Hand-over after the visit to a builder of welding sets. They sell inverters and control cabinets from a catalogue to pipe shops, and want an orbital pipe welding head to go with them: TIG, with cold wire. Welders now do these joints by hand, lying under the pipe. They expect to sell 120 heads a year.

**The work**
- Steel and stainless pipe, 25 to 114.3 mm outside. Walls to 5 mm on the smallest pipe, to 10 mm from 60 mm up.
- The pipe is already tacked into a line, so the head must go on from the side. One welder fits it without tools, with no more than 130 N of hand force.
- Pipe is normally degreased, but not always.
- Elbows and flanges are close: the grip must end within 230 mm of the joint, and nothing may stand more than 100 mm past it on the far side.
- One full turn with some overlap, at up to 2 rpm.
- Arc length and weave under motor control, 35 mm of travel each, to 10 mm/s. Torch lead to 10 degrees, set by hand.

**What it connects to**
- Their cabinet gives 24 V for drives, 200 A DC with the electrode negative, 9 kV ignition pulses, argon at 8 to 12 l/min, and water at 0.3 l/min and up to 4 bar. A separate feeder sends 1.0 mm wire.
- The hose pack drags at the torch with about 10 N. Someone will trip over it: allow a 100 N tug.

**Handling**
- At most 14 kg without cables. The lifting point must take 350 N.
- Site dust, spatter and heat from the joint.

**Money**
- Works cost below 7,000 euros. They will not pay for tooling that 120 a year cannot carry, nor for sets of parts for each pipe size.

# The design

**A ring with a piece missing**

The pipe is tacked, so whatever carries the torch must open. A hinged ring would close fully, but its joint would cut through gear and bearing track, and half of a 300 mm rotor would need room to swing. I choose a fixed horseshoe housing and a rotor with a permanent slot. The slot is 132 mm wide, which leaves 8.9 mm beside a 114.3 mm pipe.

The price is a gear with no teeth over 77.5 degrees. One pinion would lose the ring on every turn. Two pinions stand 85 degrees apart, so the gap can never reach both, and four idlers keep them in time. The ring has 144 teeth of module 1.5 and each pinion 20, a ratio of 7.2.

Eleven ball bearings on fixed pins run in a groove in the ring's back. At least five are always in its full-width part. The groove flares at the slot to pick up each bearing in turn, with 0.08 mm of play a side. Bronze liners take end thrust, with 0.1 mm of play.

**Torque at the ring**

About 5 kg turns, with its centre some 60 mm off the axis: 5 x 9.81 x 0.06 = 3 N m. Hose drag adds 10 N x 0.18 m = 1.8 N m. A 100 N tug at the hose bracket, 165 mm out, adds 16.5 N m. The sum is 21 N m, against a rating of 30 N m and a peak of 60.

A 40 W servo motor at 3,000 rpm through 200:1 and 7.2:1 gives 2.08 rpm. The gearbox's 10 N m limit would give 72 N m before losses. The motor could exceed that limit (0.127 x 200 = 25 N m), so its driver must limit the current. At the peak one pinion may carry 60 / 0.108 = 556 N, about 117 MPa at the tooth root, which suits 42CrMo4. An Oldham coupling takes up shaft offset, and its acetal disc is the cheap piece that gives in a jam.

**One pair of jaws for every pipe**

Shells for each size would mean some nine pairs, which the buyer refuses. A single moving jaw against a fixed V would put the centres of the smallest and largest pipe about 55 mm apart. So two V jaws of 110 degrees close together on a right- and left-hand screw, Tr12x2. They open to 116 mm, and on small pipe their lips pass between each other.

A force of 110 N on the 120 mm folding lever gives 13 N m and about 4 kN on the pipe. The pipe lies 71 mm below the screw, so each arm wants to tip. Its bar runs on two bronze shoes 100 mm apart, at 4,000 x 71 / 100 = 2.8 kN, or 11 MPa. It would jam only at a friction of 100 / (2 x 71) = 0.7.

On oiled 25 mm pipe, with a friction of 0.15, four smooth contacts would hold 18 N m. Weight and hose drag ask for an estimated 11 to 13, but a tug brings that to about 30, which needs a friction of 0.15 x 30 / 18 = 0.25. So the jaws are of hardened stainless steel, with teeth along the pipe, 1 mm apart.

The teeth are blunt, 150 degrees at the crest, so their sides rise at 15. To turn, the head must push the pipe's steel up that slope. With oil this comes to an estimated tan (15 + 8.5) = 0.43, or 52 N m. Sharper teeth would hold more, but degreased pipe must still slide to the middle, which a V of 110 degrees allows only below a friction of 1 / tan 55 = 0.7. At a friction of 0.3 these teeth reach tan (15 + 16.7) = 0.62, but at 0.36 they reach the limit, and clean dry steel can exceed that. They also mark the pipe; whether the buyer allows that, above all on stainless, is still to be asked.

**Reaching the root**

The electrode must serve radii from a root in 25 mm pipe to the cap of a 114 mm one. A single motor slide with 72 mm of stroke would do it, but most of that is set once per pipe size. I split it: a dovetail gives 32 mm by hand, and a motor slide gives 40 mm for arc length. Weave then uses the same slide design, with its rail on the other hand. Motors, screws, rails, end caps and motor plates are common to both, which serves the cost limit.

The arc slide lifts about 2 kg and the hose drag, some 30 N. A stepper with 0.05 N m on a Tr6x1 screw gives about 85 N at a friction of 0.15, and 10 mm/s at 600 rpm. The screw locks itself, so no brake is needed.

The weave motor points back toward the rotor. Turned round, its 54 mm hood would reach 130 mm past the joint instead of 78.

**200 A beside water and ignition pulses**

A copper core is brazed into a copper jacket. Argon runs down the bore. Water runs down one flat of the core, round its nose and up the other, so inside the brazed body it meets no seal and no plastic. At 150 W and 0.3 l/min it warms by 150 / (0.005 x 4,190) = 7 K.

Insulators shut in the live copper: phenolic for the head, PPS-GF40 for collar, bracket and sleeves, and PTFE for the nozzle's seat. A metal torch mount would be stiffer, but it would carry the ignition pulses into slides and encoders.

**Hoses that wind up**

A slip ring cannot cross the open slot. The pack therefore wraps round three posts, for 370 degrees each way from home. An absolute encoder keeps count without power, and an inductive switch finds home. The sleeve is tied to a bracket on one post. A 100 N pull at a post's top gives 15.3 N m at its foot; an M5 screw at 4.5 kN on the 10 mm foot resists about 21.

**Making 120 a year**

No part justifies a die or mould. Housing, cover, arms and brackets are milled from plate; 6061 keeps the housing light, and 7075 goes where clamp loads run. Round parts are turned, and sheet covers and hoods laser cut. The ring gear is hobbed whole, slit and left to spring before its track is milled and its faces are ground. Motors, rails, bearings, handle, connectors, collet and gas lens are bought.

**Assembly and service**

Pins, bearings and ring go into the housing from the front, then the gears, timed to the ring, and the cover with its ground liner. Motor and clamp bolt on behind. The rotor plate, slides and torch follow. The torch body is brazed and tested at 6 bar before its hoses go on, and its hood then drops over them. Electrode, nozzle and wire tube come out without disturbing the slides.

**Check against the note**

Two changes named below are not yet in the model: its lock screw still lacks a grip for turning by hand, and its jaws still have teeth of 150 degrees.

- Pipe 25 to 114.3 mm: met. The tightest passage is 116 mm at the jaws, and each jaw can close 2 mm past 25 mm pipe. At full force the arms' give may take an estimated 1.5 mm of that, and pipe 0.5 mm under size another 0.3. That leaves under 0.2, so the give is to be measured; if it is more, the arms must be cut back where they meet.
- Walls: met. The tip reaches radii of 6 to 78 mm. It stands 9 mm out of the nozzle, so a 10 mm groove needs an arc gap above 1 mm or a longer stick-out.
- Fitting from the side by hand: met, at 110 N. Setting the torch for a new pipe size does take a hex key. That misses the note: before release, the lock screw must get a grip that turns by hand within 130 N and stays clear through the orbit. Its 20 N m takes a lever of 20 / 130 = 0.154 m, and the room for that between arc slide and hose post is still to be shown.
- Grip within 230 mm: met, 203 mm at worst. The motor reaches 371 mm back, 140 mm above the pipe's axis. An elbow there that turns toward it would hit it, and the head would have to go on from another side; the buyer must say whether there is room for that. While it tightens, the lever can swing back to 304 mm, 118 mm beside the axis.
- 100 mm past the joint: met, 78 mm at worst.
- Turn and speed: met, 370 degrees and 2 rpm.
- Arc length and weave: met, 40 mm and 10 mm/s.
- Lead of 10 degrees: met, and set by hand. The tilt screw stays at its 1.5 kN, which gives the pivot a drag of some 1,500 x 0.2 x (0.005 + 0.003) = 2.4 N m. Weight and hose drag add about 1.3. The knurled jack screw, 9.5 mm from the pivot, lifts against both with 3.7 / 0.0095 = 390 N. That takes 0.2 x 390 x 0.004 = 0.31 N m, or 45 N at its 14 mm head, and one turn tilts the torch about 4 degrees. To go back, the screw is turned out and the torch pressed down at its hose end, with at most 3.7 / 0.087 = 43 N. The pivot is beside the torch, so tilting also shifts the tip: 5 degrees of tilt gives about 10 of lead on 114 mm pipe, and on 25 mm pipe less than 2 degrees does, so there it must be set finely. The hoses must then be drawn through their sleeve, and reversing the orbit turns lead into lag.
- 24 V for the drives: met, all three motors are 24 V types.
- 200 A, 9 kV, water and gas flow: to be tested.
- 1.0 mm wire: met, in a 1.3 mm bore.
- Hose drag: met. The 100 N tug: met by posts and drive. On degreased 25 mm pipe (friction 0.3) even smooth jaws would hold 37 N m against about 30; on oiled pipe of that size they would hold 18, and the head would turn. The teeth bring that to an estimated 52. This is to be tested: before release, the jaws must hold the tug, with a reserve, on oiled 25 mm pipe. They must also let degreased pipe slide to the middle, where the estimate of 0.62 is close to the limit of 0.7, and a friction above 0.36 would pass it. So the teeth must become blunter: at 160 degrees they would allow a friction of 0.47 and still hold an estimated 40 N m on oil.
- Mass: rated at 10.8 kg; the pieces add up to an estimated 12.1. Both are below 14, to be weighed.
- Handle at 350 N: 175 N on each M6 screw; the bought handle is to be tested.
- Dust, spatter and heat: to be tested. The slot allows no seal round the gears; they and the slides have only close covers and grease.
- 7,000 euros: not costed.

design.py (build123d, millimetres) builds the pieces and their assembly, and ends with product, the parts list, where each made piece names the folder of its shop programs. Its other words: bodies: what moves as one, the first standing still; joins: how the copies of a body hold; joints: a tree, each at 0 in the pose drawn; stops: copies that meet at the end of a range; couples: gears, screws, belts and cables; cables: drawn only; order: each copy with the way it comes from, and how far; show: about six seconds of the product at work; stands: false if it is held, hung or bolted down; mounted: what a wall, door or bench holds; yearly: how many are made in a year; spec: the ratings, loads, sizes and flows of such a product; drives: what moves each axis; tools: tool points with their payload; tolerances: datums, sizes and fits that matter, by piece. Part 1 of 4:

FILE: design.py
"""Open-frame orbital TIG welding head for pipe of 25 to 114 mm, with arc-length and weave slides.

The fixed pieces are drawn about the pipe's axis: X across, Y up, Z along the pipe from the rotor's face, forward.
The rotor's pieces likewise, with Y along the slot toward the torch.
"""
import math
from functools import cache

from build123d import *


PX, PY, PZ = (1, 0, 0), (0, 1, 0), (0, 0, 1)
NX, NY, NZ = (-1, 0, 0), (0, -1, 0), (0, 0, -1)
DOWN, UP = (Align.CENTER, Align.CENTER, Align.MAX), (Align.CENTER, Align.CENTER, Align.MIN)
CUT = Mode.SUBTRACT


def polar(radius, angle):
    return radius * math.cos(math.radians(angle)), radius * math.sin(math.radians(angle))


def both_sides(*points):
    return [(side * x, y) for x, y in points for side in (1, -1)]


def level(points, z):
    return [(x, y, z) for x, y in points]


# ---------------------------------------------------------------- fasteners and fits
PITCH = {2.5: 0.45, 3: 0.5, 4: 0.7, 5: 0.8, 6: 1}
CLEARANCE = {2.5: 2.9, 3: 3.4, 4: 4.5, 5: 5.5, 6: 6.6}
COUNTERBORE = {2.5: 5, 3: 6.5, 4: 8, 5: 9.5, 6: 11}
CAP_HEAD = {2.5: (4.5, 2), 3: (5.5, 2.5), 4: (7, 3), 5: (8.5, 4), 6: (10, 5)}  # ISO 4762: across, key
BUTTON_HEAD = {2.5: (4.7, 1.4, 1.5), 3: (5.7, 1.65, 2), 4: (7.6, 2.2, 2.5)}  # ISO 7380: across, high, key
SUNK_HEAD = {3: (6.72, 2), 4: (8.96, 2.5), 5: (11.2, 3)}  # ISO 10642: across, key
BEARINGS = {"624": (4, 13, 5, 6.9), "694": (4, 11, 4, 6.2), "688": (8, 16, 5, 10.6), "6800": (10, 19, 5, 12.9)}  # bore, outside, width, inner ring
BEARING_FLANGE = (18, 1.1)  # F688: across, thick
LEAD_IN = 0.4
TIGHT, SNUG, SLIP = -0.02, -0.01, 0.03  # on the hole: a pressed pin, a pressed bearing, a pin that slips in
FILLER = 0.05  # off the shaft: the gap for braze or glue

# ---------------------------------------------------------------- the pose
AXIS_HEIGHT = 146
ORBIT = 10  # clockwise from home, where both slots line up
ARC_AT, WEAVE_AT = 10, 16  # each carriage, from the middle of its stroke
JAW_AT = 38  # each jaw, from shut

# ---------------------------------------------------------------- gear housing
THROAT_R, SLOT = 85, 132
HOUSING_R, HOUSING_TOP, HOUSING_SLOPE, LEG_END = 140, 201, 19, -45
COVER_FACE, SPLIT, FLOOR, BACK = -9, -16, -28, -36
COVER_BORE_R, COVER_CHAMFER = 99.5, 1
COVER_SCREWS = both_sides((77, 183), (103, 109), (126, 25), (122, -33))
COVER_DOWELS = both_sides((128, -5))
POCKETS, POCKET_FLOOR = [[(112, 35), (130, 35), (113, 88), (94, 68)], [(64, 155), (91, 150), (83, 175), (56, 178)]], -32  # on each side, to save weight
HANDLE_PITCH, HANDLE_Z, HANDLE_DEPTH, HANDLE_SEAT = 123, -24, 20, 10
HANDLE_OUTSIDE, HANDLE_INSIDE = [(71, 0), (71, 13), (41, 39)], [(52, 0), (52, 15), (40, 29)]

# ---------------------------------------------------------------- orbit gears
MODULE, BACKLASH = 1.5, 0.08
RING_TEETH, PINION_TEETH, IDLER_TEETH, DRIVE_TEETH = 144, 20, 30, 20
GEAR_BACK, GEAR_WIDTH, GEAR_ROOM = -27, 10, 1.5
MOTOR_Y = 168
PINION_ANGLE = 42.5  # each side of the top: together wider than the ring's gap
IDLER_ANGLE = 25  # below the drive gear; it brings both pinions into time with the ring
RING_GAP = 15.5 * 360 / RING_TEETH  # each side of the slot's middle: the ring ends between two teeth
RING_HUB_R, RING_PLAY, LINER_R, LINER, LINER_SUNK = 99, 0.1, 106, 1, 1.8  # the front liner is ground to suit, for this end play
LINER_END, RAMP_EDGE, RAMP_ANGLE = LEG_END + 5, 0.2, 15
RING_FRONT = SPLIT - LINER - RING_PLAY
TRACK_R, TRACK_WIDTH, TRACK_FLOOR = 95.5, 13.16, GEAR_BACK + 5.75  # 0.08 a side: 0.035 for the pins' places and the track's size, 0.04 for a warm-up of 35 K
TRACK_WALLS, FLARE, FLARE_ANGLE = (TRACK_R - TRACK_WIDTH / 2, TRACK_R + TRACK_WIDTH / 2), 1, 8
GUIDE_COUNT, GUIDE_STEP, GUIDE_BOSS = 11, 22, 1.25
GUIDES = [polar(TRACK_R, 90 + GUIDE_STEP * (k - GUIDE_COUNT // 2)) for k in range(GUIDE_COUNT)]
REAR_LINER_SCREWS, FRONT_LINER_SCREWS = [both_sides(*[polar(r, 90 - GUIDE_STEP * k) for k in (0.5, 2.5, 4.5)]) for r in (TRACK_R, 103.3)]
LINER_SCREW_SEAT = COVER_FACE - 2.7
GEAR_PIN_D, GEAR_PIN_SEAT, GEAR_PIN_LENGTH, GEAR_SHIM = 7.99, 7.97, 22, 0.8  # g6: the bearings' inner rings slip on
IDLER_HOLES, IDLER_HOLE_D = [polar(14.75, 60 * k) for k in range(6)], 7
SENSOR_LENGTH, SENSOR_HOLE, ORBIT_SENSOR, SLIDE_SENSOR = 24, 20, (8, 7.4), (6, 6)  # wide, high
HOME_SENSOR_Y, HOME_SENSOR_Z, SENSOR_ISLAND = 116, SPLIT - 1.2, ((-8, 8), (113, 149))
HOME_FLAG, FLAG_D, FLAG_SUNK, FLAG_PROUD = (0, HOME_SENSOR_Y + 4), 10, 4, 0.5  # 1.3 from the sensor when both slots line up
SENSOR_LEAD_HOLE, SENSOR_ROOM = (0, 145), 5
SHAFT_D, SHAFT_END, KEY, KEY_LENGTH, KEY_DEPTH, KEY_Z = 10, -47, 3, 8, 1.8, -41.5
COUPLING_D, COUPLING_FRONT, HUB_LENGTH, DISC_THICK, DISC_PLAY = 25, -36.5, 9.5, 9.8, 0.1
TENON_WIDTH, TENON_HEIGHT, DISC_SLOT_DEPTH, DISC_BORE = 6, 3.5, 3.7, 11
COUPLING_BORE, KEYWAY_WIDTH, KEYWAY_TOP = SHAFT_D + SLIP, KEY + 0.04, SHAFT_D / 2 + 1.4
DISC_Z = COUPLING_FRONT - HUB_LENGTH - DISC_PLAY - DISC_THICK


def pitch_radius(teeth):
    return MODULE * teeth / 2


def between(a, reach_a, b, reach_b):
    """The centre of a gear that meshes with the two at a and b, on the side away from the ring."""
    span = math.dist(a, b)
    turn = math.degrees(math.atan2(b[1] - a[1], b[0] - a[0]) + math.acos((reach_a**2 + span**2 - reach_b**2) / (2 * reach_a * span)))
    x, y = polar(reach_a, turn)
    return a[0] + x, a[1] + y


def in_mesh(at_a, teeth_a, turn_a, at_b, teeth_b):
    """The turn at which gear b meshes with gear a."""
    line = math.degrees(math.atan2(at_b[1] - at_a[1], at_b[0] - at_a[0]))
    return line + 180 + 180 / teeth_b - (turn_a - line) * teeth_a / teeth_b


DRIVE = (0, MOTOR_Y)
PINION = polar(pitch_radius(RING_TEETH + PINION_TEETH), 90 - PINION_ANGLE)
INNER_IDLER = tuple(a + b for a, b in zip(DRIVE, polar(pitch_radius(DRIVE_TEETH + IDLER_TEETH), -IDLER_ANGLE)))
OUTER_IDLER = between(INNER_IDLER, pitch_radius(2 * IDLER_TEETH), PINION, pitch_radius(IDLER_TEETH + PINION_TEETH))
PINIONS, IDLERS = both_sides(PINION), both_sides(OUTER_IDLER, INNER_IDLER)
PINION_TURNS = [in_mesh((0, 0), RING_TEETH, -ORBIT, centre, PINION_TEETH) for centre in PINIONS]
OUTER_TURNS = [in_mesh(a, PINION_TEETH, turn, b, IDLER_TEETH) for a, turn, b in zip(PINIONS, PINION_TURNS, IDLERS)]
INNER_TURNS = [in_mesh(a, IDLER_TEETH, turn, b, IDLER_TEETH) for a, turn, b in zip(IDLERS, OUTER_TURNS, IDLERS[2:])]
DRIVE_TURN = round(in_mesh(INNER_IDLER, IDLER_TEETH, INNER_TURNS[0], DRIVE, DRIVE_TEETH)) % (360 / DRIVE_TEETH)

# ---------------------------------------------------------------- motor mount, gearmotor and plug
MOUNT_BACK, MOUNT_WALL = -68, 5
MOUNT_OUTLINE = [(-47, 136), (56, 136), (76, 154), (76, 197), (-47, 197)]
MOUNT_SCREWS, MOUNT_DOWELS = both_sides((40, 143), (40, 190.5)), [(-40, 166), (52, 148)]
GEARBOX_D, GEARBOX_LENGTH, GEARBOX_PILOT = 54, 54, 26
GEARBOX_SCREWS = [polar(19, 45 + 90 * k) for k in range(4)]
MOTOR_SIDE, MOTOR_LENGTH, MOTOR_FLANGE = 56, 112, (68, 56, 8)
PLUG_Y, PLUG_Z, PLUG_HOLE, PLUG_SCREW_PITCH = 173, -52, 19.5, 21
PLUG_X = MOUNT_OUTLINE[2][0]
PLUG_SCREWS = [(PLUG_X, PLUG_Y + a * PLUG_SCREW_PITCH / 2, PLUG_Z + b * PLUG_SCREW_PITCH / 2) for a in (1, -1) for b in (1, -1)]
GLAND, GLAND_THREAD = (42, PLUG_Y, MOUNT_BACK), (12, 1.5)

# ---------------------------------------------------------------- pipe clamp
# Drawn about the spindle's plane, the arms shut. 110 N on the lever gives 13 N m, and 4 to 4.5 kN on the pipe.
# Each arm's bar bears on two greased shoes 100 apart, at 13 MPa; it would lock itself only at a friction of 0.7.
CLAMP_HALF, LANE, FRAME_THICK, WAY_PLAY = 99, 13, 19, 0.05
FRAME_LOW, WAY_LOW, WAY_HIGH, FRAME_TOP, LEDGE_END = 84, 92, 118, 131, -6
SPINDLE_Y, SPINDLE_Z, SPINDLE_D, SPINDLE_LEAD, JOURNAL_D = 71, BACK - FRAME_THICK, 12, 2, 9
CLAMP_SCREWS_Y, FRAME_SUNK = (WAY_HIGH + FRAME_TOP) / 2, 5.5
CLAMP_SCREWS, CLAMP_DOWELS = both_sides((20, CLAMP_SCREWS_Y), (83, CLAMP_SCREWS_Y)), both_sides((50, CLAMP_SCREWS_Y))
END_PLATE, END_PLATE_LOW, BUSH_D, BUSH_FLANGE = 6, SPINDLE_Y - 10, 12, (15, 1)
# The spindle is located at the knob's end plate, between two washers. Fully open, the left nut lands on the inner one and the knob backs the plate.
SPINDLE_WASHER_D, SPINDLE_WASHER, SPINDLE_PLAY = 17, 1, 0.2  # across, thick, play at each
ROOF_SCREW, LEDGE_SCREW = (CLAMP_SCREWS_Y, -8), ((FRAME_LOW + WAY_LOW) / 2, -13)  # Y, Z, in the frame's ends
END_SCREWS = [ROOF_SCREW, (ROOF_SCREW[0], -ROOF_SCREW[1]), (LEDGE_SCREW[0], -LEDGE_SCREW[1])]
ARM_HEAD, ARM_SEAT, ARM_OUTER, ARM_TOE, NUT_BLOCK = 29, 18.8, 36, 28, 34  # X; the block's thickness
SHOE_LENGTH, SHOE_THICK, SHOE_ROUND, SHOE_PROUD = 20, 3.5, 2.5, 0.2
SHOES = [(14 - CLAMP_HALF, WAY_LOW + WAY_PLAY, 0), (ARM_HEAD - 14, WAY_HIGH - WAY_PLAY, 180)]  # X, Y, turn
CLAMP_NUT_D, CLAMP_NUT_LENGTH, NUT_DIMPLE = 18, 24, 1.5
CLAMP_NUT_X = ARM_HEAD - CLAMP_NUT_LENGTH / 2
JAW_ANGLE, JAW_HALF, JAW_ROOT, JAW_WIDTH = 110, 36, 5.5, 30  # this V centres the pipe up to a friction of 0.7
TOOTH_PITCH, TOOTH_ANGLE, TOOTH_FROM, TEETH = 1, 150, 5, 36  # on each side of the V, from its root; blunt, so that the pipe still slides to the middle; the jaw is hardened once they are cut
FINGER, NOTCH_FROM, NOTCH_FLOOR = 14, 15, 7
JAW_SCREWS, JAW_SCREW_SEAT = (10, -10), ARM_SEAT + 9.5  # Y; X
KNOB_D, KNOB_LENGTH, KNOB_BORE, KNOB_PIN, CROSS_PIN, CROSS_PIN_D = 24, 22, 9, 17, 4.5, 3
KNOB_X = -CLAMP_HALF - END_PLATE - SPINDLE_WASHER - SPINDLE_PLAY
LEVER_LENGTH, LEVER_WIDTH, LEVER_THICK = 120, 10, 8

# ---------------------------------------------------------------- rotor
ROTOR_R, ROTOR_THICK, ROTOR_TIP_R = 150, 8, 22
ROTOR_SCREWS = [polar(93, -30 + 60 * k) for k in range(5)]
ROTOR_DOWELS = [polar(92, 60), polar(92, 180)]
POSTS, TAB_ANGLES = [(82, -108), (138, -24), (-138, -24)], [-72, 10, 180]
POST_D, POST_LENGTH, POST_CHAMFER = 10, 153, 0.3
POST_FOOT_THREAD, POST_TOP_THREAD = (5, 10), (4, 8)  # size and depth
TAB_SIZE, TAB_OFFSET, TAB_THICK = (31, 23), 10, 2
SPARE_HOLE = polar(143, 46)
GUARD_RADII, GUARD_ANGLES, GUARD_Z, GUARD_THICK = (110, 147), (26, 113), 10, 2
GUARD_SCREWS = [polar(r, a) for r in (115, 142) for a in (30, 69, 109)]
HOSE_BRACKET = (-10, 18, 17, 15)  # inner and outer edge from the post, half height, corner
HOSE_SEAT, HOSE_LIP, HOSE_SCREWS = 10, 6, (8, 36)
HOSE_BRACKET_Z, HOSE_BRACKET_LENGTH, HOSE_BRACKET_TURN = 55, 50, 10
TIE_Z, TIE_WIDTH, TIE_THICK, TIE_REACH, TIE_SLANT = 22, 8, 1.5, 39.8, 46.5
SLEEVE = [((106, 70, 48), 21), ((123, 45, 45), 21), ((143, 21, 55), 19), ((158.5, 1.5, 73), 15), ((162.6, -19.7, 77), 15), ((167, -44, 78), 15), ((175, -66, 79), 17), ((184, -88, 80), 15)]  # centre, radius
SLEEVE_WALL, SLEEVE_NECK, HEM, FLAP = 1, 15, 10, (75, 125)  # the flap of its lengthwise seam, in degrees

# ---------------------------------------------------------------- coarse radial setting
ARC_X, ARC_Y, ARC_Z = -108.5, 1, 14
COARSE_RANGE = (-2, 30)
BAR_WIDTH, BAR_FOOT, BAR_NECK, BAR_TOP = 20, 12, 4, 9
BAR_FLANK = (BAR_WIDTH - BAR_FOOT) / 2  # a dovetail of 45 degrees
SADDLE_ENDS, SADDLE_UNDER, SADDLE_PLAY = (-47, 49), 5, 0.1
SADDLE_GROOVE = BAR_FOOT / 2 + BAR_TOP - BAR_NECK + SADDLE_PLAY  # half its width at the roof
STOP_LENGTH, STOP_HEIGHT = 9, 4.5
STOPS_Y = [SADDLE_ENDS[0] + COARSE_RANGE[0] - STOP_LENGTH / 2, SADDLE_ENDS[1] + COARSE_RANGE[1] + STOP_LENGTH / 2]
BAR_ENDS = (STOPS_Y[0] - STOP_LENGTH / 2, STOPS_Y[1] + STOP_LENGTH / 2)
BAR_SCREWS_Y, BAR_DOWELS_Y = (-41, -6, 29, 64), (-24, 46)
LOCK_X, LOCK_Y = -33.5, -4  # from the bar's middle
LOCK_WIDTH, LOCK_HEEL, HEEL_WIDTH, LOCK_TOE, EAR_TOP = 24, -41.5, 2.5, -6.5, 19
GIB_THICK, GIB_UNDER, LOCK_THREAD, LOCK_PITCH = 8, 0.5, 10, 1.5
EAR_ENDS = (LOCK_Y - LOCK_WIDTH / 2 - 0.5, LOCK_Y + LOCK_WIDTH / 2 + 0.5)
LOCK_HEAD_D, LOCK_HEIGHT, LOCK_KEY, LOCK_SOCKET = 20, 17, 10, 7

# ---------------------------------------------------------------- slide unit: X along it, Z toward its cover
SLIDE_HALF, SLIDE_SIDE, SLIDE_HEIGHT, STROKE = 48, 22.5, 49, 40
ARC_SIDE, WEAVE_SIDE = -1, 1  # the side that the rail is on
CARRIAGE_LENGTH, CARRIAGE_WIDTH, CARRIAGE_HEIGHT, CARRIAGE_HOLES, CARRIAGE_DEPTH = 45.4, 27, 13, (20, 20), 3.5  # MGN12H: 36 N m in pitch and yaw, against 10 and 9.4 at the drive's peak
CARRIAGE_THREADS = both_sides(*[(CARRIAGE_HOLES[0] / 2, side * CARRIAGE_HOLES[1] / 2) for side in (1, -1)])
RAIL_LENGTH, RAIL_WIDTH, RAIL_HEIGHT, RAIL_HOLES = 85, 12, 8, (-37.5, -12.5, 12.5, 37.5)  # MGN12
RAIL_SEAT, RAIL_Z, RAIL_WALL, RAIL_WALL_TOP = 10, 18, 5, 32
ROOM_HALF, ROOM_END, ROOM_BACK, ROOM_FLOOR = 37.4, 33.5, 19, 9
RUN_HALF, RUN_TOP = (STROKE + CARRIAGE_LENGTH) / 2, 36  # the carriage runs on under both end walls
SCREW_Y, SCREW_Z, SCREW_D, SCREW_LEAD, NUT_D, NUT_LENGTH = 5, 24.5, 6, 1, 12, 20
THRUST_SEAT, THRUST_SPACER = 9, 5  # the bearing that takes the screw's thrust both ways, under the end cap
CARRIER_SCREWS_Z, CARRIER_SCREW_PITCH = 40, 10
CAP_Y, CAP_Z, CAP_THICK = -11, 7, 1.5
THRUST_FACE = 2 * SLIDE_HALF - CAP_THICK  # from the body's motor end
CAP_SCREWS = [(SLIDE_HALF, y, z) for y in (-7, 19) for z in (11, 44.5)]
BREATHER = (SLIDE_HALF, -15, 12)
GREASE_HOLE = (-40, -18, SLIDE_HEIGHT)  # beside the arc slide's cover
LID_THICK, LID_SCREW_X = 3, 42.5
LID_EDGE, LID_SCREWS_Y = {ARC_SIDE: -15, WEAVE_SIDE: -SLIDE_SIDE}, {ARC_SIDE: (15, -11), WEAVE_SIDE: (14.5, -14.5)}
FOOT_X, FOOT_SCREW_PITCH, FOOT_DOWEL_PITCH = 12, 36, 16
SLIDE_SENSOR_X, SLIDE_SENSOR_Y = -32, 12
MOTOR_PLATE, MOTOR_PLATE_HALF, MOTOR_SPIGOT = 6, 22.8, 18
MOTOR_PLATE_SCREWS, MOTOR_LEAD_HOLES, MOTOR_SIDE_SCREWS = [(9, 19.5), (9, -19.5)], [(0, 18.5), (0, -18.5)], (18, -18)
STEPPER_SIDE, STEPPER_LENGTH, STEPPER_PILOT = 28, 32, 22  # NEMA 11
STEPPER_SCREWS = both_sides((11.5, 11.5), (11.5, -11.5))
HOOD_LENGTH, HOOD_THICK, HOOD_BEND = 54, 1.5, 1.5
HOOD_TOP, HOOD_END = SLIDE_HEIGHT + LID_THICK, -SLIDE_HALF - HOOD_LENGTH
VENT_WIDTH, VENT_STEP, TOP_VENT_LENGTH, SIDE_VENT_LENGTH = 3, 6, 33, 16
TOP_VENTS = [(-53 - VENT_STEP * k, 0) for k in range(4)]
SIDE_VENTS = [(-58 - VENT_STEP * k, z) for k in range(7) for z in (15, 35)]
HOLDER_AT = {ARC_SIDE: (-90, 0, 0), WEAVE_SIDE: (-86.5, 6, -90)}  # X, Y, turn
GROMMET_HOLE, GROMMET_D, GROMMET_BORE, PIGTAIL_HOLE, LEAD_HOLE = 12, 14, 10, 11.5, 3.8  # the socket's pigtail and its plug pass through
SOCKET_D, SOCKET_FLAT, SOCKET_TAIL, SOCKET_SCREW_X = 12, 5.25, 18, 14
HARNESS_PLUG = (-81, 10, 9, 4.5)  # on the motor: X, long, wide, high
HOLDER_SCREWS, HOLDER_ENDS, HOLDER_R, HOLDER_AXIS, HOLDER_FLANGE = both_sides((6, 11), (6, -11)), (-11, 20), 8, 8.5, 2.5

# ---------------------------------------------------------------- cross bracket and torch mounting
WEAVE_X, WEAVE_Y, WEAVE_Z = -61, 36.5, 117
CARRIAGE_FACE = RAIL_SEAT + CARRIAGE_HEIGHT
CROSS_THICK, CROSS_SUNK, SHELF_EDGE, SHELF_ENDS = 8, 3, -55, (78, 132)
SLIDER_X = WEAVE_X + CARRIAGE_FACE
SLIDER_THICK, SLIDER_Y, SLIDER_Z = 3, (40.5, 83), (105, 150)
TORCH_Z, ARM_WIDTH, LUG_THICK = 125, 24, 10
LEG_X, LEG_BOTTOM, BRACKET_END, BRACKET_UNDER, LEG_SCREWS_Y, LEG_NOTCH = -25.5, 50, -59, 91.5, (57, 76), 6
COLLAR_LOW, COLLAR_TOP, COLLAR_D, COLLAR_END = 99.5, 112, 48, -45.5
PIVOT_X, PIVOT_Y, TILT = -39.5, (COLLAR_LOW + COLLAR_TOP) / 2, 15
PIVOT_HOLE, PIVOT_SEAT, WASHER = 4.2, 6.3, 1  # two conical spring washers keep the tilt screw's 1.5 kN as the plastic settles
JACK = (-30, 0)  # the screw that sets the lead angle by hand, and holds it against the hoses' pull; the tilt screw is not slackened for it
JACK_HEAD_D, JACK_HEAD = 14, (16, 24)  # from the screw's tip: room under the head for the full tilt
BLOCK_EDGE, BLOCK_SUNK, BLOCK_SCREWS = -47.2, 4.5, [(-53, COLLAR_TOP, 110), (-53, COLLAR_TOP, 128)]
ARM_REAR, ARM_FRONT = TORCH_Z - ARM_WIDTH / 2, TORCH_Z + ARM_WIDTH / 2

# ---------------------------------------------------------------- torch: Z along it, from the pipe's axis
TIP_Z, ELECTRODE_D, ELECTRODE_LENGTH = 38, 3.2, 150
NOZZLE_D, NOZZLE_MOUTH, NOZZLE_CONE, NOZZLE_TOP, MOUTH_D, NOZZLE_THREAD = 43, 47, (51, 63), 85, 26, 39
RING_D, RING_LOW, RING_PAD = 47, 87, 25.5
HEAD_D, HEAD_TOP, HEAD_ROOF, BLOCK_END, BLOCK_WIDTH, BLOCK_WALL = 43, 143, 141, 48, 30, 2
SMALL_PITCH, LARGE_PITCH, RELIEF = 1, 1.5, 2
# The coolant runs down one flat of the core, round its nose and up the other: 4,000 mm2 of wetted copper, some 30 K at 150 W.
CORE_LOW, CORE_TOP, CORE_D, CORE_BORE, CORE_NECK = 74, 149, 20, 9, 14
CORE_FLAT, GALLERY, GALLERY_D, FLATS_TOP = 7, (78, 85), 15, 135
JACKET_SEAT, JACKET_TOP, JACKET_D, JACKET_NOSE, PORT_FLAT, SENSE_FLAT = 114, 140, 36, 25, 14, 15
CAP_THREAD, CAP_THREAD_DEPTH, LENS_THREAD_DEPTH, PUSHER_BORE = 10, 10, 11, 4
POWER_Z, WATER_Z, GAS_Z, SENSE_Z, WATER_Y = 122.2, 132.5, 135.5, 118, 8
WATER_PORTS = [(PORT_FLAT, side * WATER_Y, WATER_Z) for side in (1, -1)]
WATER_HOSE, GAS_HOSE = (5, 8), (4, 6)  # bore, outside
WATER_SOCKET, GAS_SOCKET, BARB_WALL, BARB_BODY, BARB_LENGTH, HOSE_CLAMP_AT = 4, 7, 0.75, 4, 18, 6.5
STUD_THREAD, STUD_LENGTH, STUD_SPIGOT, STUD_SOCKET = 12, 10, 10, 3
FLOOR_RAIL, FLOOR_RAIL_TOP, FLOOR_SCREW, TORCH_DOWEL = 7, 117, (33, 114.5), (17, 10)  # the rails' inner edge and top; X, Z; X, Y
FLOOR_SCREWS = [(FLOOR_SCREW[0], side * BLOCK_WIDTH / 2, FLOOR_SCREW[1]) for side in (1, -1)]
SENSE_NOTCH, SENSE_NOTCH_TOP = (-19, -14), 121
CORE_NUT_D, CORE_NUT_THICK, CORE_NUT_FLATS = 32, 5, 30
HEAD_NUT_D, HEAD_NUT_LOW, HEAD_NUT_TOP, HEAD_NUT_KNURL = 20, 144, 157, (151, 154)
NECK_SLEEVE_D, NECK_SLEEVE_TOP, SEAL_BORE, SEAL_Z = 17.5, 155.5, 11.5, 153.2
BACK_CAP_LOW, BACK_CAP_TOP, BACK_CAP_D, BACK_CAP_CHAMFER, FLUTES, FLUTE_DEPTH = 158, 225, 13, 1, 16, 0.3
STEM_LOW, STEM_TOP, STEM_D, STEM_BORE, STEM_BORE_TOP = 141, 194, 9, 5, 190  # its bore is room for the electrode
COLLET_LOW, COLLET_TOP = 60, 110
POOL, WIRE_ANGLE, WIRE_D, STICK_OUT = (2.5, 35.9), 30, 1, 9  # the wire meets the pool's front edge, 3 clear of the tungsten
TUBE_D, TUBE_LENGTH, TUBE_POINT = 4, 43, 11
TUBE_BORE, TUBE_SEAT, TUBE_THREAD = 1.3, TUBE_D + SLIP, 6  # the liner screws on to its tail
WIRE_HOLDER, WIRE_PIVOT, WIRE_HOLDER_Z = (34, 45), (39.5, 10), (-7, 4)
TUBE_SCREW, TOUCH_SCREW = (WIRE_PIVOT[0], 0), (WIRE_HOLDER[1], 5.5, -3.5)
WIRE_ARM_X, WIRE_ARM_Y, WIRE_ARM_Z = (34, 37.5), (72.5, 101), (109, 139)
WIRE_ARM_SCREWS = [((RING_LOW + COLLAR_LOW) / 2, TORCH_Z + side * 5) for side in (1, -1)]  # Y, Z

# ---------------------------------------------------------------- where the units stand
HEAD = Location(Plane((0, 0, AXIS_HEIGHT), x_dir=PX, z_dir=NY))
ROTOR = HEAD * Rot(0, 0, -ORBIT)
BAR = ROTOR * Pos(ARC_X, 0, 0)
ARC = ROTOR * Location(Plane((ARC_X, ARC_Y, ARC_Z), x_dir=PY, z_dir=PZ))
WEAVE = ROTOR * Location(Plane((WEAVE_X, WEAVE_Y, WEAVE_Z), x_dir=PZ, z_dir=PY))
TORCH = ROTOR * Location(Plane((0, 0, TORCH_Z), x_dir=PX, z_dir=PY))
WIRE_ON_ROTOR = Pos(*POOL, TORCH_Z) * Rot(0, 0, WIRE_ANGLE)
WIRE = ROTOR * WIRE_ON_ROTOR
PLUG = HEAD * Location(Plane((PLUG_X, PLUG_Y, PLUG_Z), x_dir=PY, z_dir=PX))
CLAMP = HEAD * Pos(0, 0, SPINDLE_Z)
CLAMP_SIDES = [CLAMP, CLAMP * Rot(0, 180, 0)]
KNOB = CLAMP * Location(Plane((KNOB_X, SPINDLE_Y, 0), x_dir=NY, z_dir=NX))
HOSE_CLIP = ROTOR * Pos(*POSTS[1], HOSE_BRACKET_Z) * Rot(0, 0, HOSE_BRACKET_TURN)
SLIDES = [(ARC, ARC_SIDE, ARC_AT), (WEAVE, WEAVE_SIDE, WEAVE_AT)]


def drive_place(side):
    """In a slide: on its lead screw at the body's motor end, Z along the screw, X toward the rail."""
    return Location(Plane((-SLIDE_HALF, -side * SCREW_Y, SCREW_Z), x_dir=(0, side, 0), z_dir=PX))


def rail_place(side):
    return Location(Plane((0, side * RAIL_SEAT, RAIL_Z), x_dir=PX, z_dir=(0, side, 0)))


def carrier_place(side, x):
    return Location(Plane((x, -side * SCREW_Y, SCREW_Z), x_dir=(0, side, 0), z_dir=(side, 0, 0)))


def holder_place(side):
    x, y, turn = HOLDER_AT[side]
    return Pos(x, y, HOOD_TOP) * Rot(0, 0, turn)


def moved(place, points):
    return [tuple((place * Pos(*p)).position) for p in points]


def carriage_screws(side, x, out):
    """In a slide: the four screws into the carriage and the two into the nut carrier, their heads so far out from its face."""
    y = side * (CARRIAGE_FACE + out)
    return ([(x + a * CARRIAGE_HOLES[0] / 2, y, RAIL_Z + b * CARRIAGE_HOLES[1] / 2) for a in (1, -1) for b in (1, -1)],
            [(x + a * CARRIER_SCREW_PITCH / 2, y, CARRIER_SCREWS_Z) for a in (1, -1)])


def foot_holes(side, pitch, z=0):
    return [(-side * FOOT_X + a * pitch / 2, 0, z) for a in (1, -1)]


def lid_screws(side, z):
    return [(a * LID_SCREW_X, y, z) for a in (1, -1) for y in LID_SCREWS_Y[side]]


def hood_screws(side):
    return [(-SLIDE_HALF - MOTOR_PLATE / 2, side * SLIDE_SIDE, SCREW_Z + z) for z in MOTOR_SIDE_SCREWS]


ARC_ON_ROTOR, WEAVE_ON_ROTOR = ROTOR.inverse() * ARC, ROTOR.inverse() * WEAVE
ARC_ON_BAR = BAR.inverse() * ARC
WIRE_PIVOT_AT = moved(WIRE_ON_ROTOR, [(*WIRE_PIVOT, 0)])[0][:2]
LEG_SCREWS = [((SLIDER_X + SLIDER_THICK + LEG_X) / 2, y) for y in LEG_SCREWS_Y]


# ================================================================ features
def at(points, way=PZ):
    return [Location(Plane(p, z_dir=way)) for p in points]


def drilled(points, way, d, depth):
    with Locations(*at(points, way)):
        Cylinder(d / 2, depth, align=DOWN, mode=CUT)


def coned(points, way, d, mouth):
    with Locations(*at(points, way)):
        Cone(d / 2, mouth / 2, (mouth - d) / 2, align=DOWN, mode=CUT)


def reamed(points, way, d, depth, blind=False):
    """A seat with a lead-in; a blind one is drilled on past the reamer's end."""
    drilled(points, way, d, depth)
    coned(points, way, d, d + 2 * LEAD_IN)
    if blind:
        drilled(points, way, d - 0.2, depth + 1)


def tapped(points, way, d, depth, blind=True):
    drilled(points, way, d, depth)
    if blind:
        drilled(points, way, d - PITCH[d], depth + 2 * PITCH[d])


def counterbored(points, way, d, depth, sunk=None):
    drilled(points, way, CLEARANCE[d], depth)
    drilled(points, way, COUNTERBORE[d], sunk or d + 0.2)


def countersunk(points, way, d, depth):
    drilled(points, way, CLEARANCE[d], depth)
    coned(points, way, CLEARANCE[d], SUNK_HEAD[d][0])


def block(xs, ys, zs, mode=Mode.ADD):
    with Locations((sum(xs) / 2, sum(ys) / 2, sum(zs) / 2)):
        Box(abs(xs[1] - xs[0]), abs(ys[1] - ys[0]), abs(zs[1] - zs[0]), mode=mode)


def corner(sketch, x, y):
    return sketch.vertices().sort_by_distance((x, y, 0))[0]


def outline(points, plane=Plane.XY):
    """A closed outline; a third number rounds that corner."""
    with BuildSketch(plane) as sketch:
        Polygon(*[p[:2] for p in points], align=None)
        for x, y, radius in [p for p in points if len(p) == 3]:
            fillet(corner(sketch, x, y), radius)
    return sketch.sketch


def panel(xs, ys, radius, plane=Plane.XY):
    return outline([(xs[0], ys[0], radius), (xs[1], ys[0], radius), (xs[1], ys[1], radius), (xs[0], ys[1], radius)], plane)


def turned(profile, mode=Mode.ADD):
    """Revolves a half section (radius, z) about Z."""
    revolve(outline(profile, Plane.XZ), Axis.Z, mode=mode)


def spanner_flats(top, across, length):
    for side in (1, -1):
        block((side * across / 2, side * across), (-across, across), (top - length, top), CUT)


def hex_socket(z, key, depth):
    with BuildSketch(Plane.XY.offset(z)) as sketch:
        RegularPolygon(key / 2, 6, major_radius=False)
    extrude(sketch.sketch, amount=-depth, mode=CUT)


def gear_outline(teeth, z):
    """Involute teeth of 20 degrees, the first on +X."""
    pitch = pitch_radius(teeth)
    base, tip, root = pitch * math.cos(math.radians(20)), pitch + MODULE, pitch - 1.25 * MODULE
    involute = lambda r: math.tan(a := math.acos(min(base / r, 1))) - a
    half = lambda r: math.degrees((math.pi / 2 - BACKLASH / MODULE) / teeth + involute(pitch) - involute(r))
    spot = lambda r, a: (*polar(r, a), z)
    flank, edges = [max(base, root), pitch, tip], []
    for k in range(teeth):
        mid, step = 360 * k / teeth, 360 / teeth
        for way in (-1, 1):
            edges.append(Edge.make_three_point_arc(*[spot(r, mid + way * half(r)) for r in flank]))
            if base > root:
                edges.append(Edge.make_line(spot(root, mid + way * half(root)), spot(base, mid + way * half(base))))
        edges.append(Edge.make_three_point_arc(*[spot(tip, mid + way * half(tip)) for way in (-1, 0, 1)]))
        edges.append(Edge.make_three_point_arc(spot(root, mid + half(root)), spot(root, mid + step / 2), spot(root, mid + step - half(root))))
    return Face(Wire(edges))


def housing_outline(throat, z):
    shoulder = polar(HOUSING_R, HOUSING_SLOPE)
    top = shoulder[0] - (HOUSING_TOP - shoulder[1]) * math.tan(math.radians(HOUSING_SLOPE))
    with BuildSketch(Plane.XY.offset(z)) as sketch:
        with BuildLine():
            Polyline(shoulder, (top, HOUSING_TOP), (-top, HOUSING_TOP), (-shoulder[0], shoulder[1]))
            ThreePointArc((-shoulder[0], shoulder[1]), (0, -HOUSING_R), shoulder)
        make_face()
        Circle(throat, mode=CUT)
        with Locations((0, LEG_END - HOUSING_R)):
            Rectangle(3 * HOUSING_R, 2 * HOUSING_R, mode=CUT)
        fillet(sketch.vertices().group_by(Axis.Y)[-1], 6)
        fillet(sketch.vertices().group_by(Axis.Y)[0], 4)
    return sketch.sketch


def liner_blank(inner, thick):
    """A thrust liner; ramps at its ends lead the open ring back in."""
    with BuildSketch() as sketch:
        Circle(LINER_R)
        Circle(inner, mode=CUT)
        with Locations((0, LINER_END - LINER_R)):
            Rectangle(3 * LINER_R, 2 * LINER_R, mode=CUT)
    extrude(sketch.sketch, amount=thick)
    edge = thick - LINER + RAMP_EDGE
    ramp = [(LINER_END, edge), (LINER_END + LINER / math.tan(math.radians(RAMP_ANGLE)), edge + LINER), (LINER_END, edge + LINER)]
    extrude(outline(ramp, Plane.YZ), amount=LINER_R, both=True, mode=CUT)


def track_mouth(side):
    """The flare where the slot cuts the ring's track: it picks up each guide bearing in turn."""
    (inner, outer), ends = TRACK_WALLS, [math.degrees(math.asin(SLOT / 2 / r)) - 90 for r in TRACK_WALLS]
    wedge = [polar(inner, ends[0] + FLARE_ANGLE), polar(inner - FLARE, ends[0] - 1), polar(outer + FLARE, ends[1] - 1), polar(outer, ends[1] + FLARE_ANGLE)]
    return [(side * x, y) for x, y in wedge]


# ================================================================ housing and orbit drive
def make_gear_housing():
    with BuildPart() as housing:
        extrude(housing_outline(THROAT_R, BACK), amount=SPLIT - BACK)
        with BuildSketch(Plane.XY.offset(FLOOR)):  # the room for ring and gears
            Circle(pitch_radius(RING_TEETH) + MODULE + GEAR_ROOM)
            for centres, teeth in ((PINIONS + [DRIVE], PINION_TEETH), (IDLERS, IDLER_TEETH)):
                with Locations(*centres):
                    Circle(pitch_radius(teeth) + MODULE + GEAR_ROOM)
            Polygon((0, 0), PINIONS[0], IDLERS[0], IDLERS[2], DRIVE, IDLERS[3], IDLERS[1], PINIONS[1], align=None)
        extrude(amount=SPLIT - FLOOR, mode=CUT)
        extrude(panel(*SENSOR_ISLAND, 4, Plane.XY.offset(FLOOR)), amount=HOME_SENSOR_Z - FLOOR)
        for pocket in [[(side * x, y, 5.5) for x, y in points] for points in POCKETS for side in (1, -1)]:
            extrude(outline(pocket, Plane.XY.offset(POCKET_FLOOR)), amount=SPLIT - POCKET_FLOOR, dir=PZ, mode=CUT)
        with Locations(*level(PINIONS + IDLERS, FLOOR)):
            Cylinder(5.25, GEAR_BACK - FLOOR, align=UP)
        with Locations(*level(GUIDES, FLOOR)):
            Cylinder(3.25, GUIDE_BOSS, align=UP)
        reamed(level(PINIONS + IDLERS, GEAR_BACK), PZ, GEAR_PIN_SEAT, 10)
        reamed(level(GUIDES, FLOOR + GUIDE_BOSS), PZ, 4 + TIGHT, 10)
        reamed(level([DRIVE], FLOOR), PZ, 19 + SNUG, 5)  # bearing 6800
        drilled(level([DRIVE], FLOOR), PZ, 17, 10)
        tapped(level(COVER_SCREWS, SPLIT), PZ, 5, 11)
        reamed(level(COVER_DOWELS, SPLIT), PZ, 5 + TIGHT, 7, blind=True)
        tapped(level(REAR_LINER_SCREWS, FLOOR), PZ, 2.5, FLOOR - BACK, blind=False)
        tapped(level([(0, HOME_SENSOR_Y + SENSOR_HOLE)], HOME_SENSOR_Z), PZ, 2.5, 6)
        drilled(level([SENSOR_LEAD_HOLE], HOME_SENSOR_Z), PZ, 4.5, HOME_SENSOR_Z - BACK)
        tapped(level(CLAMP_SCREWS, BACK), NZ, 5, FLOOR - BACK, blind=False)
        tapped(level(MOUNT_SCREWS[:2], BACK), NZ, 4, FLOOR - BACK, blind=False)
        tapped(level(MOUNT_SCREWS[2:], BACK), NZ, 4, 9)
        reamed(level(CLAMP_DOWELS + MOUNT_DOWELS, BACK), NZ, 5 + TIGHT, FLOOR - BACK)
        tapped([(side * HANDLE_PITCH / 2, HOUSING_TOP, HANDLE_Z) for side in (1, -1)], PY, 6, 12)
    return housing.part


def make_housing_cover():
    with BuildPart() as cover:
        extrude(housing_outline(COVER_BORE_R, SPLIT), amount=COVER_FACE - SPLIT)
        across = (-ORBIT_SENSOR[0] / 2 - 1, ORBIT_SENSOR[0] / 2 + 1)  # the home sensor's window, and room for its screw and lead
        extrude(panel(across, (HOME_SENSOR_Y - 1, HOME_SENSOR_Y + SENSOR_HOLE - 3), 2.5, Plane.XY.offset(SPLIT)), amount=COVER_FACE - SPLIT, mode=CUT)
        chamfer(cover.faces().sort_by(Axis.Z)[-1].edges(), COVER_CHAMFER)
        counterbored(level(COVER_SCREWS, COVER_FACE), PZ, 5, 10, sunk=5)
        reamed(level(COVER_DOWELS, SPLIT), NZ, 5 + SLIP, 10)
        reamed(level([DRIVE], SPLIT), NZ, 16 + SNUG, 5.3)  # bearing 688
        drilled(level(PINIONS + IDLERS, SPLIT), NZ, 8.3, 3.5)  # room for the gears' pins
        drilled([(0, 0, SPLIT)], NZ, 2 * LINER_R + 0.8, LINER_SUNK)
        counterbored(level(FRONT_LINER_SCREWS, COVER_FACE), PZ, 2.5, 10, sunk=COVER_FACE - LINER_SCREW_SEAT)
        extrude(panel(across, (HOME_SENSOR_Y - 1, SENSOR_ISLAND[1][1]), 2.5, Plane.XY.offset(SPLIT)), amount=SENSOR_ROOM, mode=CUT)
    return cover.part


def make_rear_liner():
    with BuildPart() as liner:
        liner_blank(THROAT_R + 0.5, LINER)
        drilled(level(GUIDES, LINER), PZ, 7.2, LINER)
        drilled(level(REAR_LINER_SCREWS, LINER), PZ, CLEARANCE[2.5], LINER)  # their heads lie in the ring's track
    return liner.part


def make_front_liner():
    with BuildPart() as liner:
        liner_blank(COVER_BORE_R, LINER + LINER_SUNK)
        tapped(level(FRONT_LINER_SCREWS, 0), NZ, 2.5, LINER + LINER_SUNK, blind=False)
    return liner.part


def make_ring_gear(stock=0):
    """Stock is left on the hub and on both running faces until the ring has been opened."""
    back, front = GEAR_BACK - stock, RING_FRONT + stock
    with BuildPart() as ring:
        extrude(gear_outline(RING_TEETH, back), amount=front - back, dir=PZ)
        with Locations((0, 0, front)):
            Cylinder(RING_HUB_R + stock, -ROTOR_THICK - front, align=UP)
        drilled([(0, 0, 0)], PZ, 2 * THROAT_R, -BACK)
        with BuildSketch(Plane.XY.offset(TRACK_FLOOR)):  # the track of the guide bearings
            Circle(TRACK_WALLS[1])
            Circle(TRACK_WALLS[0], mode=CUT)
        extrude(amount=back - TRACK_FLOOR, mode=CUT)
        for side in (1, -1):
            extrude(outline(track_mouth(side), Plane.XY.offset(back)), amount=TRACK_FLOOR - back, dir=PZ, mode=CUT)
        block((-SLOT / 2, SLOT / 2), (-ROTOR_R, 0), (BACK, 0), CUT)
        extrude(outline([(0, 0), polar(2 * ROTOR_R, -90 - RING_GAP), polar(2 * ROTOR_R, RING_GAP - 90)]), amount=-BACK, dir=NZ, mode=CUT)
        tapped(level(ROTOR_SCREWS, -ROTOR_THICK), PZ, 4, 15, blind=False)
        reamed(level(ROTOR_DOWELS, -ROTOR_THICK), PZ, 5 + TIGHT, 6, blind=True)
    return ring.part


def spur_gear(teeth, holes=()):
    across, sunk = BEARING_FLANGE
    with BuildPart() as gear:  # the flanges of its two bearings F688 locate it
        extrude(gear_outline(teeth, 0), amount=GEAR_WIDTH, dir=PZ)
        for face, floor, way in ((GEAR_WIDTH, GEAR_WIDTH - sunk, PZ), (0, sunk, NZ)):
            drilled([(0, 0, face)], way, across + 0.2, sunk)
            reamed([(0, 0, floor)], way, 16 + SNUG, GEAR_WIDTH)
        if holes:
            drilled(level(holes, GEAR_WIDTH), PZ, IDLER_HOLE_D, GEAR_WIDTH)
    return gear.part


def make_pinion():
    return spur_gear(PINION_TEETH)


def make_idler_gear():
    return spur_gear(IDLER_TEETH, IDLER_HOLES)


def make_drive_gear():
    r, journal, end = SHAFT_D / 2 + 0.005, 4.0045, SPLIT + 4.8  # m5 seats
    with BuildPart() as gear:
        turned([(0, SHAFT_END), (r - LEAD_IN, SHAFT_END), (r, SHAFT_END + LEAD_IN), (r, FLOOR), (6.2, FLOOR), (6.2, GEAR_BACK + 1), (5.2, GEAR_BACK + 1),
                (5.2, SPLIT), (journal, SPLIT), (journal, end - LEAD_IN), (journal - LEAD_IN, end), (0, end)])
        extrude(gear_outline(DRIVE_TEETH, GEAR_BACK), amount=GEAR_WIDTH, dir=PZ)
        with BuildSketch(Plane((SHAFT_D / 2 - KEY_DEPTH, 0, KEY_Z), x_dir=PZ, z_dir=PX)):  # DIN 6885 keyway
            SlotOverall(KEY_LENGTH, KEY)
        extrude(amount=KEY, mode=CUT)
    return gear.part


def make_coupling_hub():
    with BuildPart() as hub:
        Cylinder(COUPLING_D / 2, HUB_LENGTH + TENON_HEIGHT, align=UP)
        for side in (1, -1):
            block((side * TENON_WIDTH / 2, side * COUPLING_D), (-COUPLING_D, COUPLING_D), (HUB_LENGTH, COUPLING_D), CUT)
        reamed([(0, 0, 0)], NZ, COUPLING_BORE, HUB_LENGTH + TENON_HEIGHT)
        block((0, KEYWAY_TOP), (-KEYWAY_WIDTH / 2, KEYWAY_WIDTH / 2), (0, HUB_LENGTH), CUT)
        tapped([(0, COUPLING_D / 2, HUB_LENGTH / 2)], PY, 4, COUPLING_D / 2, blind=False)
    return hub.part


def make_coupling_disc():
    across, along = (-TENON_WIDTH / 2 - 0.03, TENON_WIDTH / 2 + 0.03), (-COUPLING_D, COUPLING_D)
    with BuildPart() as disc:  # Oldham: it takes up the two shafts' offset, and is the cheap piece that gives in a jam
        Cylinder(COUPLING_D / 2, DISC_THICK, align=UP)
        drilled([(0, 0, DISC_THICK)], PZ, DISC_BORE, DISC_THICK)
        block(across, along, (DISC_THICK - DISC_SLOT_DEPTH, DISC_THICK), CUT)
        block(along, across, (0, DISC_SLOT_DEPTH), CUT)
    return disc.part


def make_motor_mount():
    inside = MOUNT_BACK + MOUNT_WALL
    with BuildPart() as mount:  # it is also the junction box
        extrude(outline([(*p, 4) for p in MOUNT_OUTLINE], Plane.XY.offset(MOUNT_BACK)), amount=BACK - MOUNT_BACK)
        with BuildSketch(Plane.XY.offset(inside)):
            with Locations(DRIVE):
                Circle(24.5)
            with Locations((0, SENSOR_LEAD_HOLE[1] + 2)):
                Circle(6)
            with Locations((0, PLUG_Y)):
                RectangleRounded(PLUG_X - 10, 24, 6, align=(Align.MIN, Align.CENTER))
        extrude(amount=BACK - inside, mode=CUT)
        reamed([(*DRIVE, MOUNT_BACK)], NZ, GEARBOX_PILOT, MOUNT_WALL)
        drilled([(x, MOTOR_Y + y, inside) for x, y in GEARBOX_SCREWS], PZ, CLEARANCE[4], MOUNT_WALL)
        counterbored(level(MOUNT_SCREWS, MOUNT_BACK), NZ, 4, BACK - MOUNT_BACK, sunk=4.5)
        reamed(level(MOUNT_DOWELS, BACK), PZ, 5 + SLIP, 7, blind=True)
        drilled([GLAND], NZ, GLAND_THREAD[0], MOUNT_WALL)
        drilled([(PLUG_X, PLUG_Y, PLUG_Z)], PX, PLUG_HOLE, 12)
        tapped(PLUG_SCREWS, PX, 3, 6.5)
    return mount.part

# ================================================================ pipe clamp
def make_clamp_frame():
    ends = (-CLAMP_HALF, CLAMP_HALF)
    with BuildPart() as frame:  # two of them, face to face, give each arm a lane of its own
        block(ends, (FRAME_LOW, FRAME_TOP), (-FRAME_THICK, 0))
        block(ends, (WAY_LOW, WAY_HIGH), (-LANE, 0), CUT)
        block((LEDGE_END, CLAMP_HALF), (FRAME_LOW, WAY_LOW), (-LANE, 0), CUT)
        counterbored(level(CLAMP_SCREWS, -FRAME_THICK), NZ, 5, FRAME_THICK, sunk=FRAME_SUNK)
        reamed(level(CLAMP_DOWELS, 0), PZ, 5 + SLIP, FRAME_THICK)
        coned(level(CLAMP_DOWELS, -FRAME_THICK), NZ, 5 + SLIP, 5 + SLIP + 2 * LEAD_IN)
        tapped([(CLAMP_HALF, *ROOF_SCREW)], PX, 4, 7.5)
        tapped([(-CLAMP_HALF, *p) for p in (ROOF_SCREW, LEDGE_SCREW)], NX, 4, 7.5)
    return frame.part


def make_clamp_end_plate():
    half, (flange, sunk) = FRAME_THICK - 0.5, BUSH_FLANGE
    side = [(END_PLATE_LOW, 7, 5), (FRAME_LOW - 2, half, 10), (FRAME_TOP - 1, half, 5)]
    with BuildPart() as plate:  # drawn in the clamp's Y and Z
        extrude(outline(side + [(y, -z, r) for y, z, r in side[::-1]]), amount=END_PLATE, dir=PZ)
        drilled([(SPINDLE_Y, 0, 0)], NZ, flange + 0.25, sunk)
        reamed([(SPINDLE_Y, 0, sunk)], NZ, BUSH_D + TIGHT, END_PLATE)
        drilled(level(END_SCREWS, END_PLATE), PZ, CLEARANCE[4], END_PLATE)
    return plate.part


def shoe_outline(play=0):
    half = SHOE_LENGTH / 2 + play
    return [(-half, 0), (half, 0), (half, SHOE_THICK, SHOE_ROUND), (-half, SHOE_THICK, SHOE_ROUND)]


def shoe_places():
    return [Pos(x, y, -LANE / 2) * Rot(0, 0, turn) for x, y, turn in SHOES]


def make_clamp_arm():
    low, high, tail, shoulder = WAY_LOW + WAY_PLAY + SHOE_PROUD, WAY_HIGH - WAY_PLAY - SHOE_PROUD, 1 - CLAMP_HALF, FRAME_LOW - 0.5
    half, waist = LANE - WAY_PLAY, END_PLATE_LOW - 3
    leg = [(0, shoulder), (0, waist - 6, 5), (ARM_SEAT, JAW_HALF + 6, 8), (ARM_SEAT, -JAW_HALF, 1), (ARM_TOE, -JAW_HALF, 5), (ARM_OUTER, -18, 20),
           (ARM_OUTER, waist - 10, 10), (ARM_HEAD, waist, 5.5), (ARM_HEAD, shoulder)]
    bar = [(ARM_HEAD, shoulder), (ARM_HEAD, high, 1), (tail, high, 1), (tail, low, 1), (0, low, 7), (0, shoulder)]
    with BuildPart() as arm:
        extrude(outline(leg), amount=half, both=True)
        block((0, ARM_HEAD), (waist + 2.5, shoulder), (-NUT_BLOCK / 2, NUT_BLOCK / 2))
        extrude(outline(bar, Plane.XY.offset(-half)), amount=half - WAY_PLAY, dir=PZ)
        for place in shoe_places():
            extrude(outline(shoe_outline(FILLER), Plane(place)), amount=LANE, both=True, mode=CUT)
        counterbored([(ARM_OUTER, y, 0) for y in JAW_SCREWS], PX, 5, ARM_OUTER, sunk=ARM_OUTER - JAW_SCREW_SEAT)
        reamed([(ARM_HEAD, SPINDLE_Y, 0)], PX, CLAMP_NUT_D, ARM_HEAD - CLAMP_NUT_X + CLAMP_NUT_LENGTH / 2)
        drilled([(ARM_HEAD, SPINDLE_Y, 0)], PX, SPINDLE_D + 1, ARM_HEAD)
        tapped([(CLAMP_NUT_X, SPINDLE_Y, -NUT_BLOCK / 2)], NZ, 4, NUT_BLOCK / 2, blind=False)
    return arm.part


def make_clamp_shoe():
    with BuildPart() as shoe:  # it lies in a notch of the arm's bar
        extrude(outline(shoe_outline()), amount=LANE / 2 - 0.25, both=True)
    return shoe.part


def make_clamp_jaw():
    lip, play, far = JAW_ROOT + JAW_HALF / math.tan(math.radians(JAW_ANGLE / 2)), 0.3, 2 * JAW_HALF
    notches = Plane.YZ.offset(-NOTCH_FLOOR)
    slope, depth = math.radians(JAW_ANGLE / 2), TOOTH_PITCH / 2 / math.tan(math.radians(TOOTH_ANGLE / 2))
    steps = [(TOOTH_FROM + k * TOOTH_PITCH / 2, depth * (k % 2)) for k in range(2 * TEETH + 1)]  # along the V's side, and into it
    teeth = [(-JAW_ROOT - s * math.cos(slope) + d * math.sin(slope), s * math.sin(slope) + d * math.cos(slope)) for s, d in steps]
    with BuildPart() as jaw:  # its V takes pipe of 25 to 114.3 mm; on small pipe its lips pass between those of the other jaw
        extrude(outline([(0, -JAW_HALF, 1), (0, JAW_HALF, 1), (-lip, JAW_HALF, 1), *teeth[::-1], (-JAW_ROOT, 0, 6), *[(x, -y) for x, y in teeth], (-lip, -JAW_HALF, 1)]),
                amount=JAW_WIDTH / 2, both=True)
        extrude(panel((NOTCH_FROM, far), (-FINGER / 2 - play, FINGER / 2 + play), 4.2, notches), amount=lip, dir=NX, mode=CUT)
        for side in (1, -1):
            extrude(panel((-far, -NOTCH_FROM), (side * FINGER / 2, side * JAW_WIDTH), 4.2, notches), amount=lip, dir=NX, mode=CUT)
        tapped([(0, y, 0) for y in JAW_SCREWS], PX, 5, 8.2)
    return jaw.part


def make_clamp_knob():
    r = KNOB_D / 2
    with BuildPart() as knob:  # knurled
        turned([(0, 0), (r - 1, 0), (r, 1), (r, KNOB_LENGTH - 1), (r - 1, KNOB_LENGTH), (0, KNOB_LENGTH)])
        reamed([(0, 0, 0)], NZ, JOURNAL_D, KNOB_BORE)
        block((-r, r), (-LEVER_THICK / 2 - 0.1, LEVER_THICK / 2 + 0.1), (KNOB_PIN - LEVER_WIDTH / 2, KNOB_LENGTH), CUT)
        drilled([(0, r, KNOB_PIN)], PY, 4 + TIGHT, KNOB_D)
        drilled([(0, r, CROSS_PIN)], PY, CROSS_PIN_D + TIGHT, KNOB_D)
    return knob.part


def make_clamp_lever():
    half = LEVER_WIDTH / 2
    with BuildPart() as lever:  # in line with the spindle to spin it; to tighten, it folds to whichever side is clear of the housing
        extrude(outline([(-half, -half, half - 0.1), (LEVER_LENGTH, -half, 4), (LEVER_LENGTH, half, 4), (-half, half, half - 0.1)]), amount=LEVER_THICK)
        drilled([(0, 0, LEVER_THICK)], PZ, 4.1, LEVER_THICK)
    return lever.part


# ================================================================ rotor
def make_rotor_plate():
    with BuildPart() as plate:
        with BuildSketch() as sketch:
            Circle(ROTOR_R)
            Circle(THROAT_R, mode=CUT)
            with Locations((0, -ROTOR_R)):
                Rectangle(SLOT, 2 * ROTOR_R, mode=CUT)
            fillet(sketch.vertices().group_by(Axis.Y)[0], ROTOR_TIP_R)
        extrude(amount=-ROTOR_THICK)
        counterbored(level(ROTOR_SCREWS, 0), PZ, 4, ROTOR_THICK)
        reamed(level(ROTOR_DOWELS, -ROTOR_THICK), NZ, 5 + SLIP, ROTOR_THICK)
        countersunk(level(POSTS, -ROTOR_THICK), NZ, 5, ROTOR_THICK)
        drilled(level([SPARE_HOLE], 0), PZ, CLEARANCE[5], ROTOR_THICK)
        tapped(level(GUARD_SCREWS, 0), PZ, 3, ROTOR_THICK, blind=False)
        tapped([(ARC_X, y, 0) for y in BAR_SCREWS_Y], PZ, 4, ROTOR_THICK, blind=False)
        reamed([(ARC_X, y, 0) for y in BAR_DOWELS_Y], PZ, 4 + TIGHT, ROTOR_THICK)
        reamed(level([HOME_FLAG], -ROTOR_THICK), NZ, FLAG_D, FLAG_SUNK)
    return plate.part


def make_home_flag():
    r, length = (FLAG_D - 2 * TIGHT) / 2, FLAG_SUNK + FLAG_PROUD
    with BuildPart() as flag:  # steel: the home sensor answers to it, and not to the aluminium round it
        turned([(0, 0), (r, 0), (r, length - 0.3), (r - 0.3, length), (0, length)])
    return flag.part


def make_cable_cover():
    with BuildPart() as cover:
        with BuildSketch() as sketch:
            Circle(GUARD_RADII[1])
            Circle(GUARD_RADII[0], mode=CUT)
            Polygon((0, 0), *[polar(2 * ROTOR_R, a) for a in GUARD_ANGLES], align=None, mode=Mode.INTERSECT)
            fillet(sketch.vertices(), 4)
            with Locations(SPARE_HOLE):
                Circle(7, mode=CUT)
        extrude(amount=GUARD_THICK)
        drilled(level(GUARD_SCREWS, GUARD_THICK), PZ, CLEARANCE[3], GUARD_THICK)
    return cover.part


def make_hose_post():
    with BuildPart() as post:
        Cylinder(POST_D / 2, POST_LENGTH, align=UP)
        chamfer(post.edges().filter_by(GeomType.CIRCLE), POST_CHAMFER)
        tapped([(0, 0, 0)], NZ, *POST_FOOT_THREAD)
        tapped([(0, 0, POST_LENGTH)], PZ, *POST_TOP_THREAD)
    return post.part


def make_post_tab():
    long, wide = TAB_SIZE[0] / 2, TAB_SIZE[1] / 2
    nose = 0.8 * wide
    flank = ((long - nose) ** 2 + wide**2 - nose**2) / (2 * (wide - nose))  # a four-centre oval
    x, y = polar(nose, math.degrees(math.atan2(flank - wide, long - nose)))
    x += long - nose
    with BuildPart() as tab:
        with BuildSketch():
            with BuildLine():
                for side in (1, -1):
                    ThreePointArc((side * x, -y), (side * long, 0), (side * x, y))
                    ThreePointArc((x, side * y), (0, side * wide), (-x, side * y))
            make_face()
        extrude(amount=TAB_THICK, dir=PZ)
        drilled([(-TAB_OFFSET, 0, TAB_THICK)], PZ, CLEARANCE[4], TAB_THICK)
    return tab.part


def make_hose_bracket():
    inner, outer, half, radius = HOSE_BRACKET
    with BuildPart() as bracket:
        extrude(outline([(inner, -half, radius), (outer, -half, 1), (outer, half, 1), (inner, half, radius)]), amount=HOSE_BRACKET_LENGTH)
        reamed([(0, 0, HOSE_BRACKET_LENGTH)], PZ, POST_D + 0.2, HOSE_BRACKET_LENGTH)
        block((HOSE_SEAT, outer), (-half, half), (0, HOSE_BRACKET_LENGTH - HOSE_LIP), CUT)
        tapped([(HOSE_SEAT, 0, z) for z in HOSE_SCREWS], PX, 4, HOSE_SEAT, blind=False)
    return bracket.part


# ================================================================ coarse radial setting
def make_coarse_bar():
    half = [(BAR_FOOT / 2, 0), (BAR_FOOT / 2, BAR_NECK), (BAR_WIDTH / 2, BAR_NECK + BAR_FLANK), (BAR_WIDTH / 2, BAR_TOP)]
    with BuildPart() as bar:
        extrude(outline(half + [(-x, z) for x, z in half[::-1]], Plane.XZ.offset(-BAR_ENDS[0])), amount=BAR_ENDS[1] - BAR_ENDS[0], dir=PY)
        counterbored([(0, y, BAR_TOP) for y in BAR_SCREWS_Y], PZ, 4, BAR_TOP)
        reamed([(0, y, 0) for y in BAR_DOWELS_Y], NZ, 4 + SLIP, BAR_TOP)
        tapped([(0, y, BAR_TOP) for y in STOPS_Y], PZ, 3, BAR_TOP, blind=False)
    return bar.part
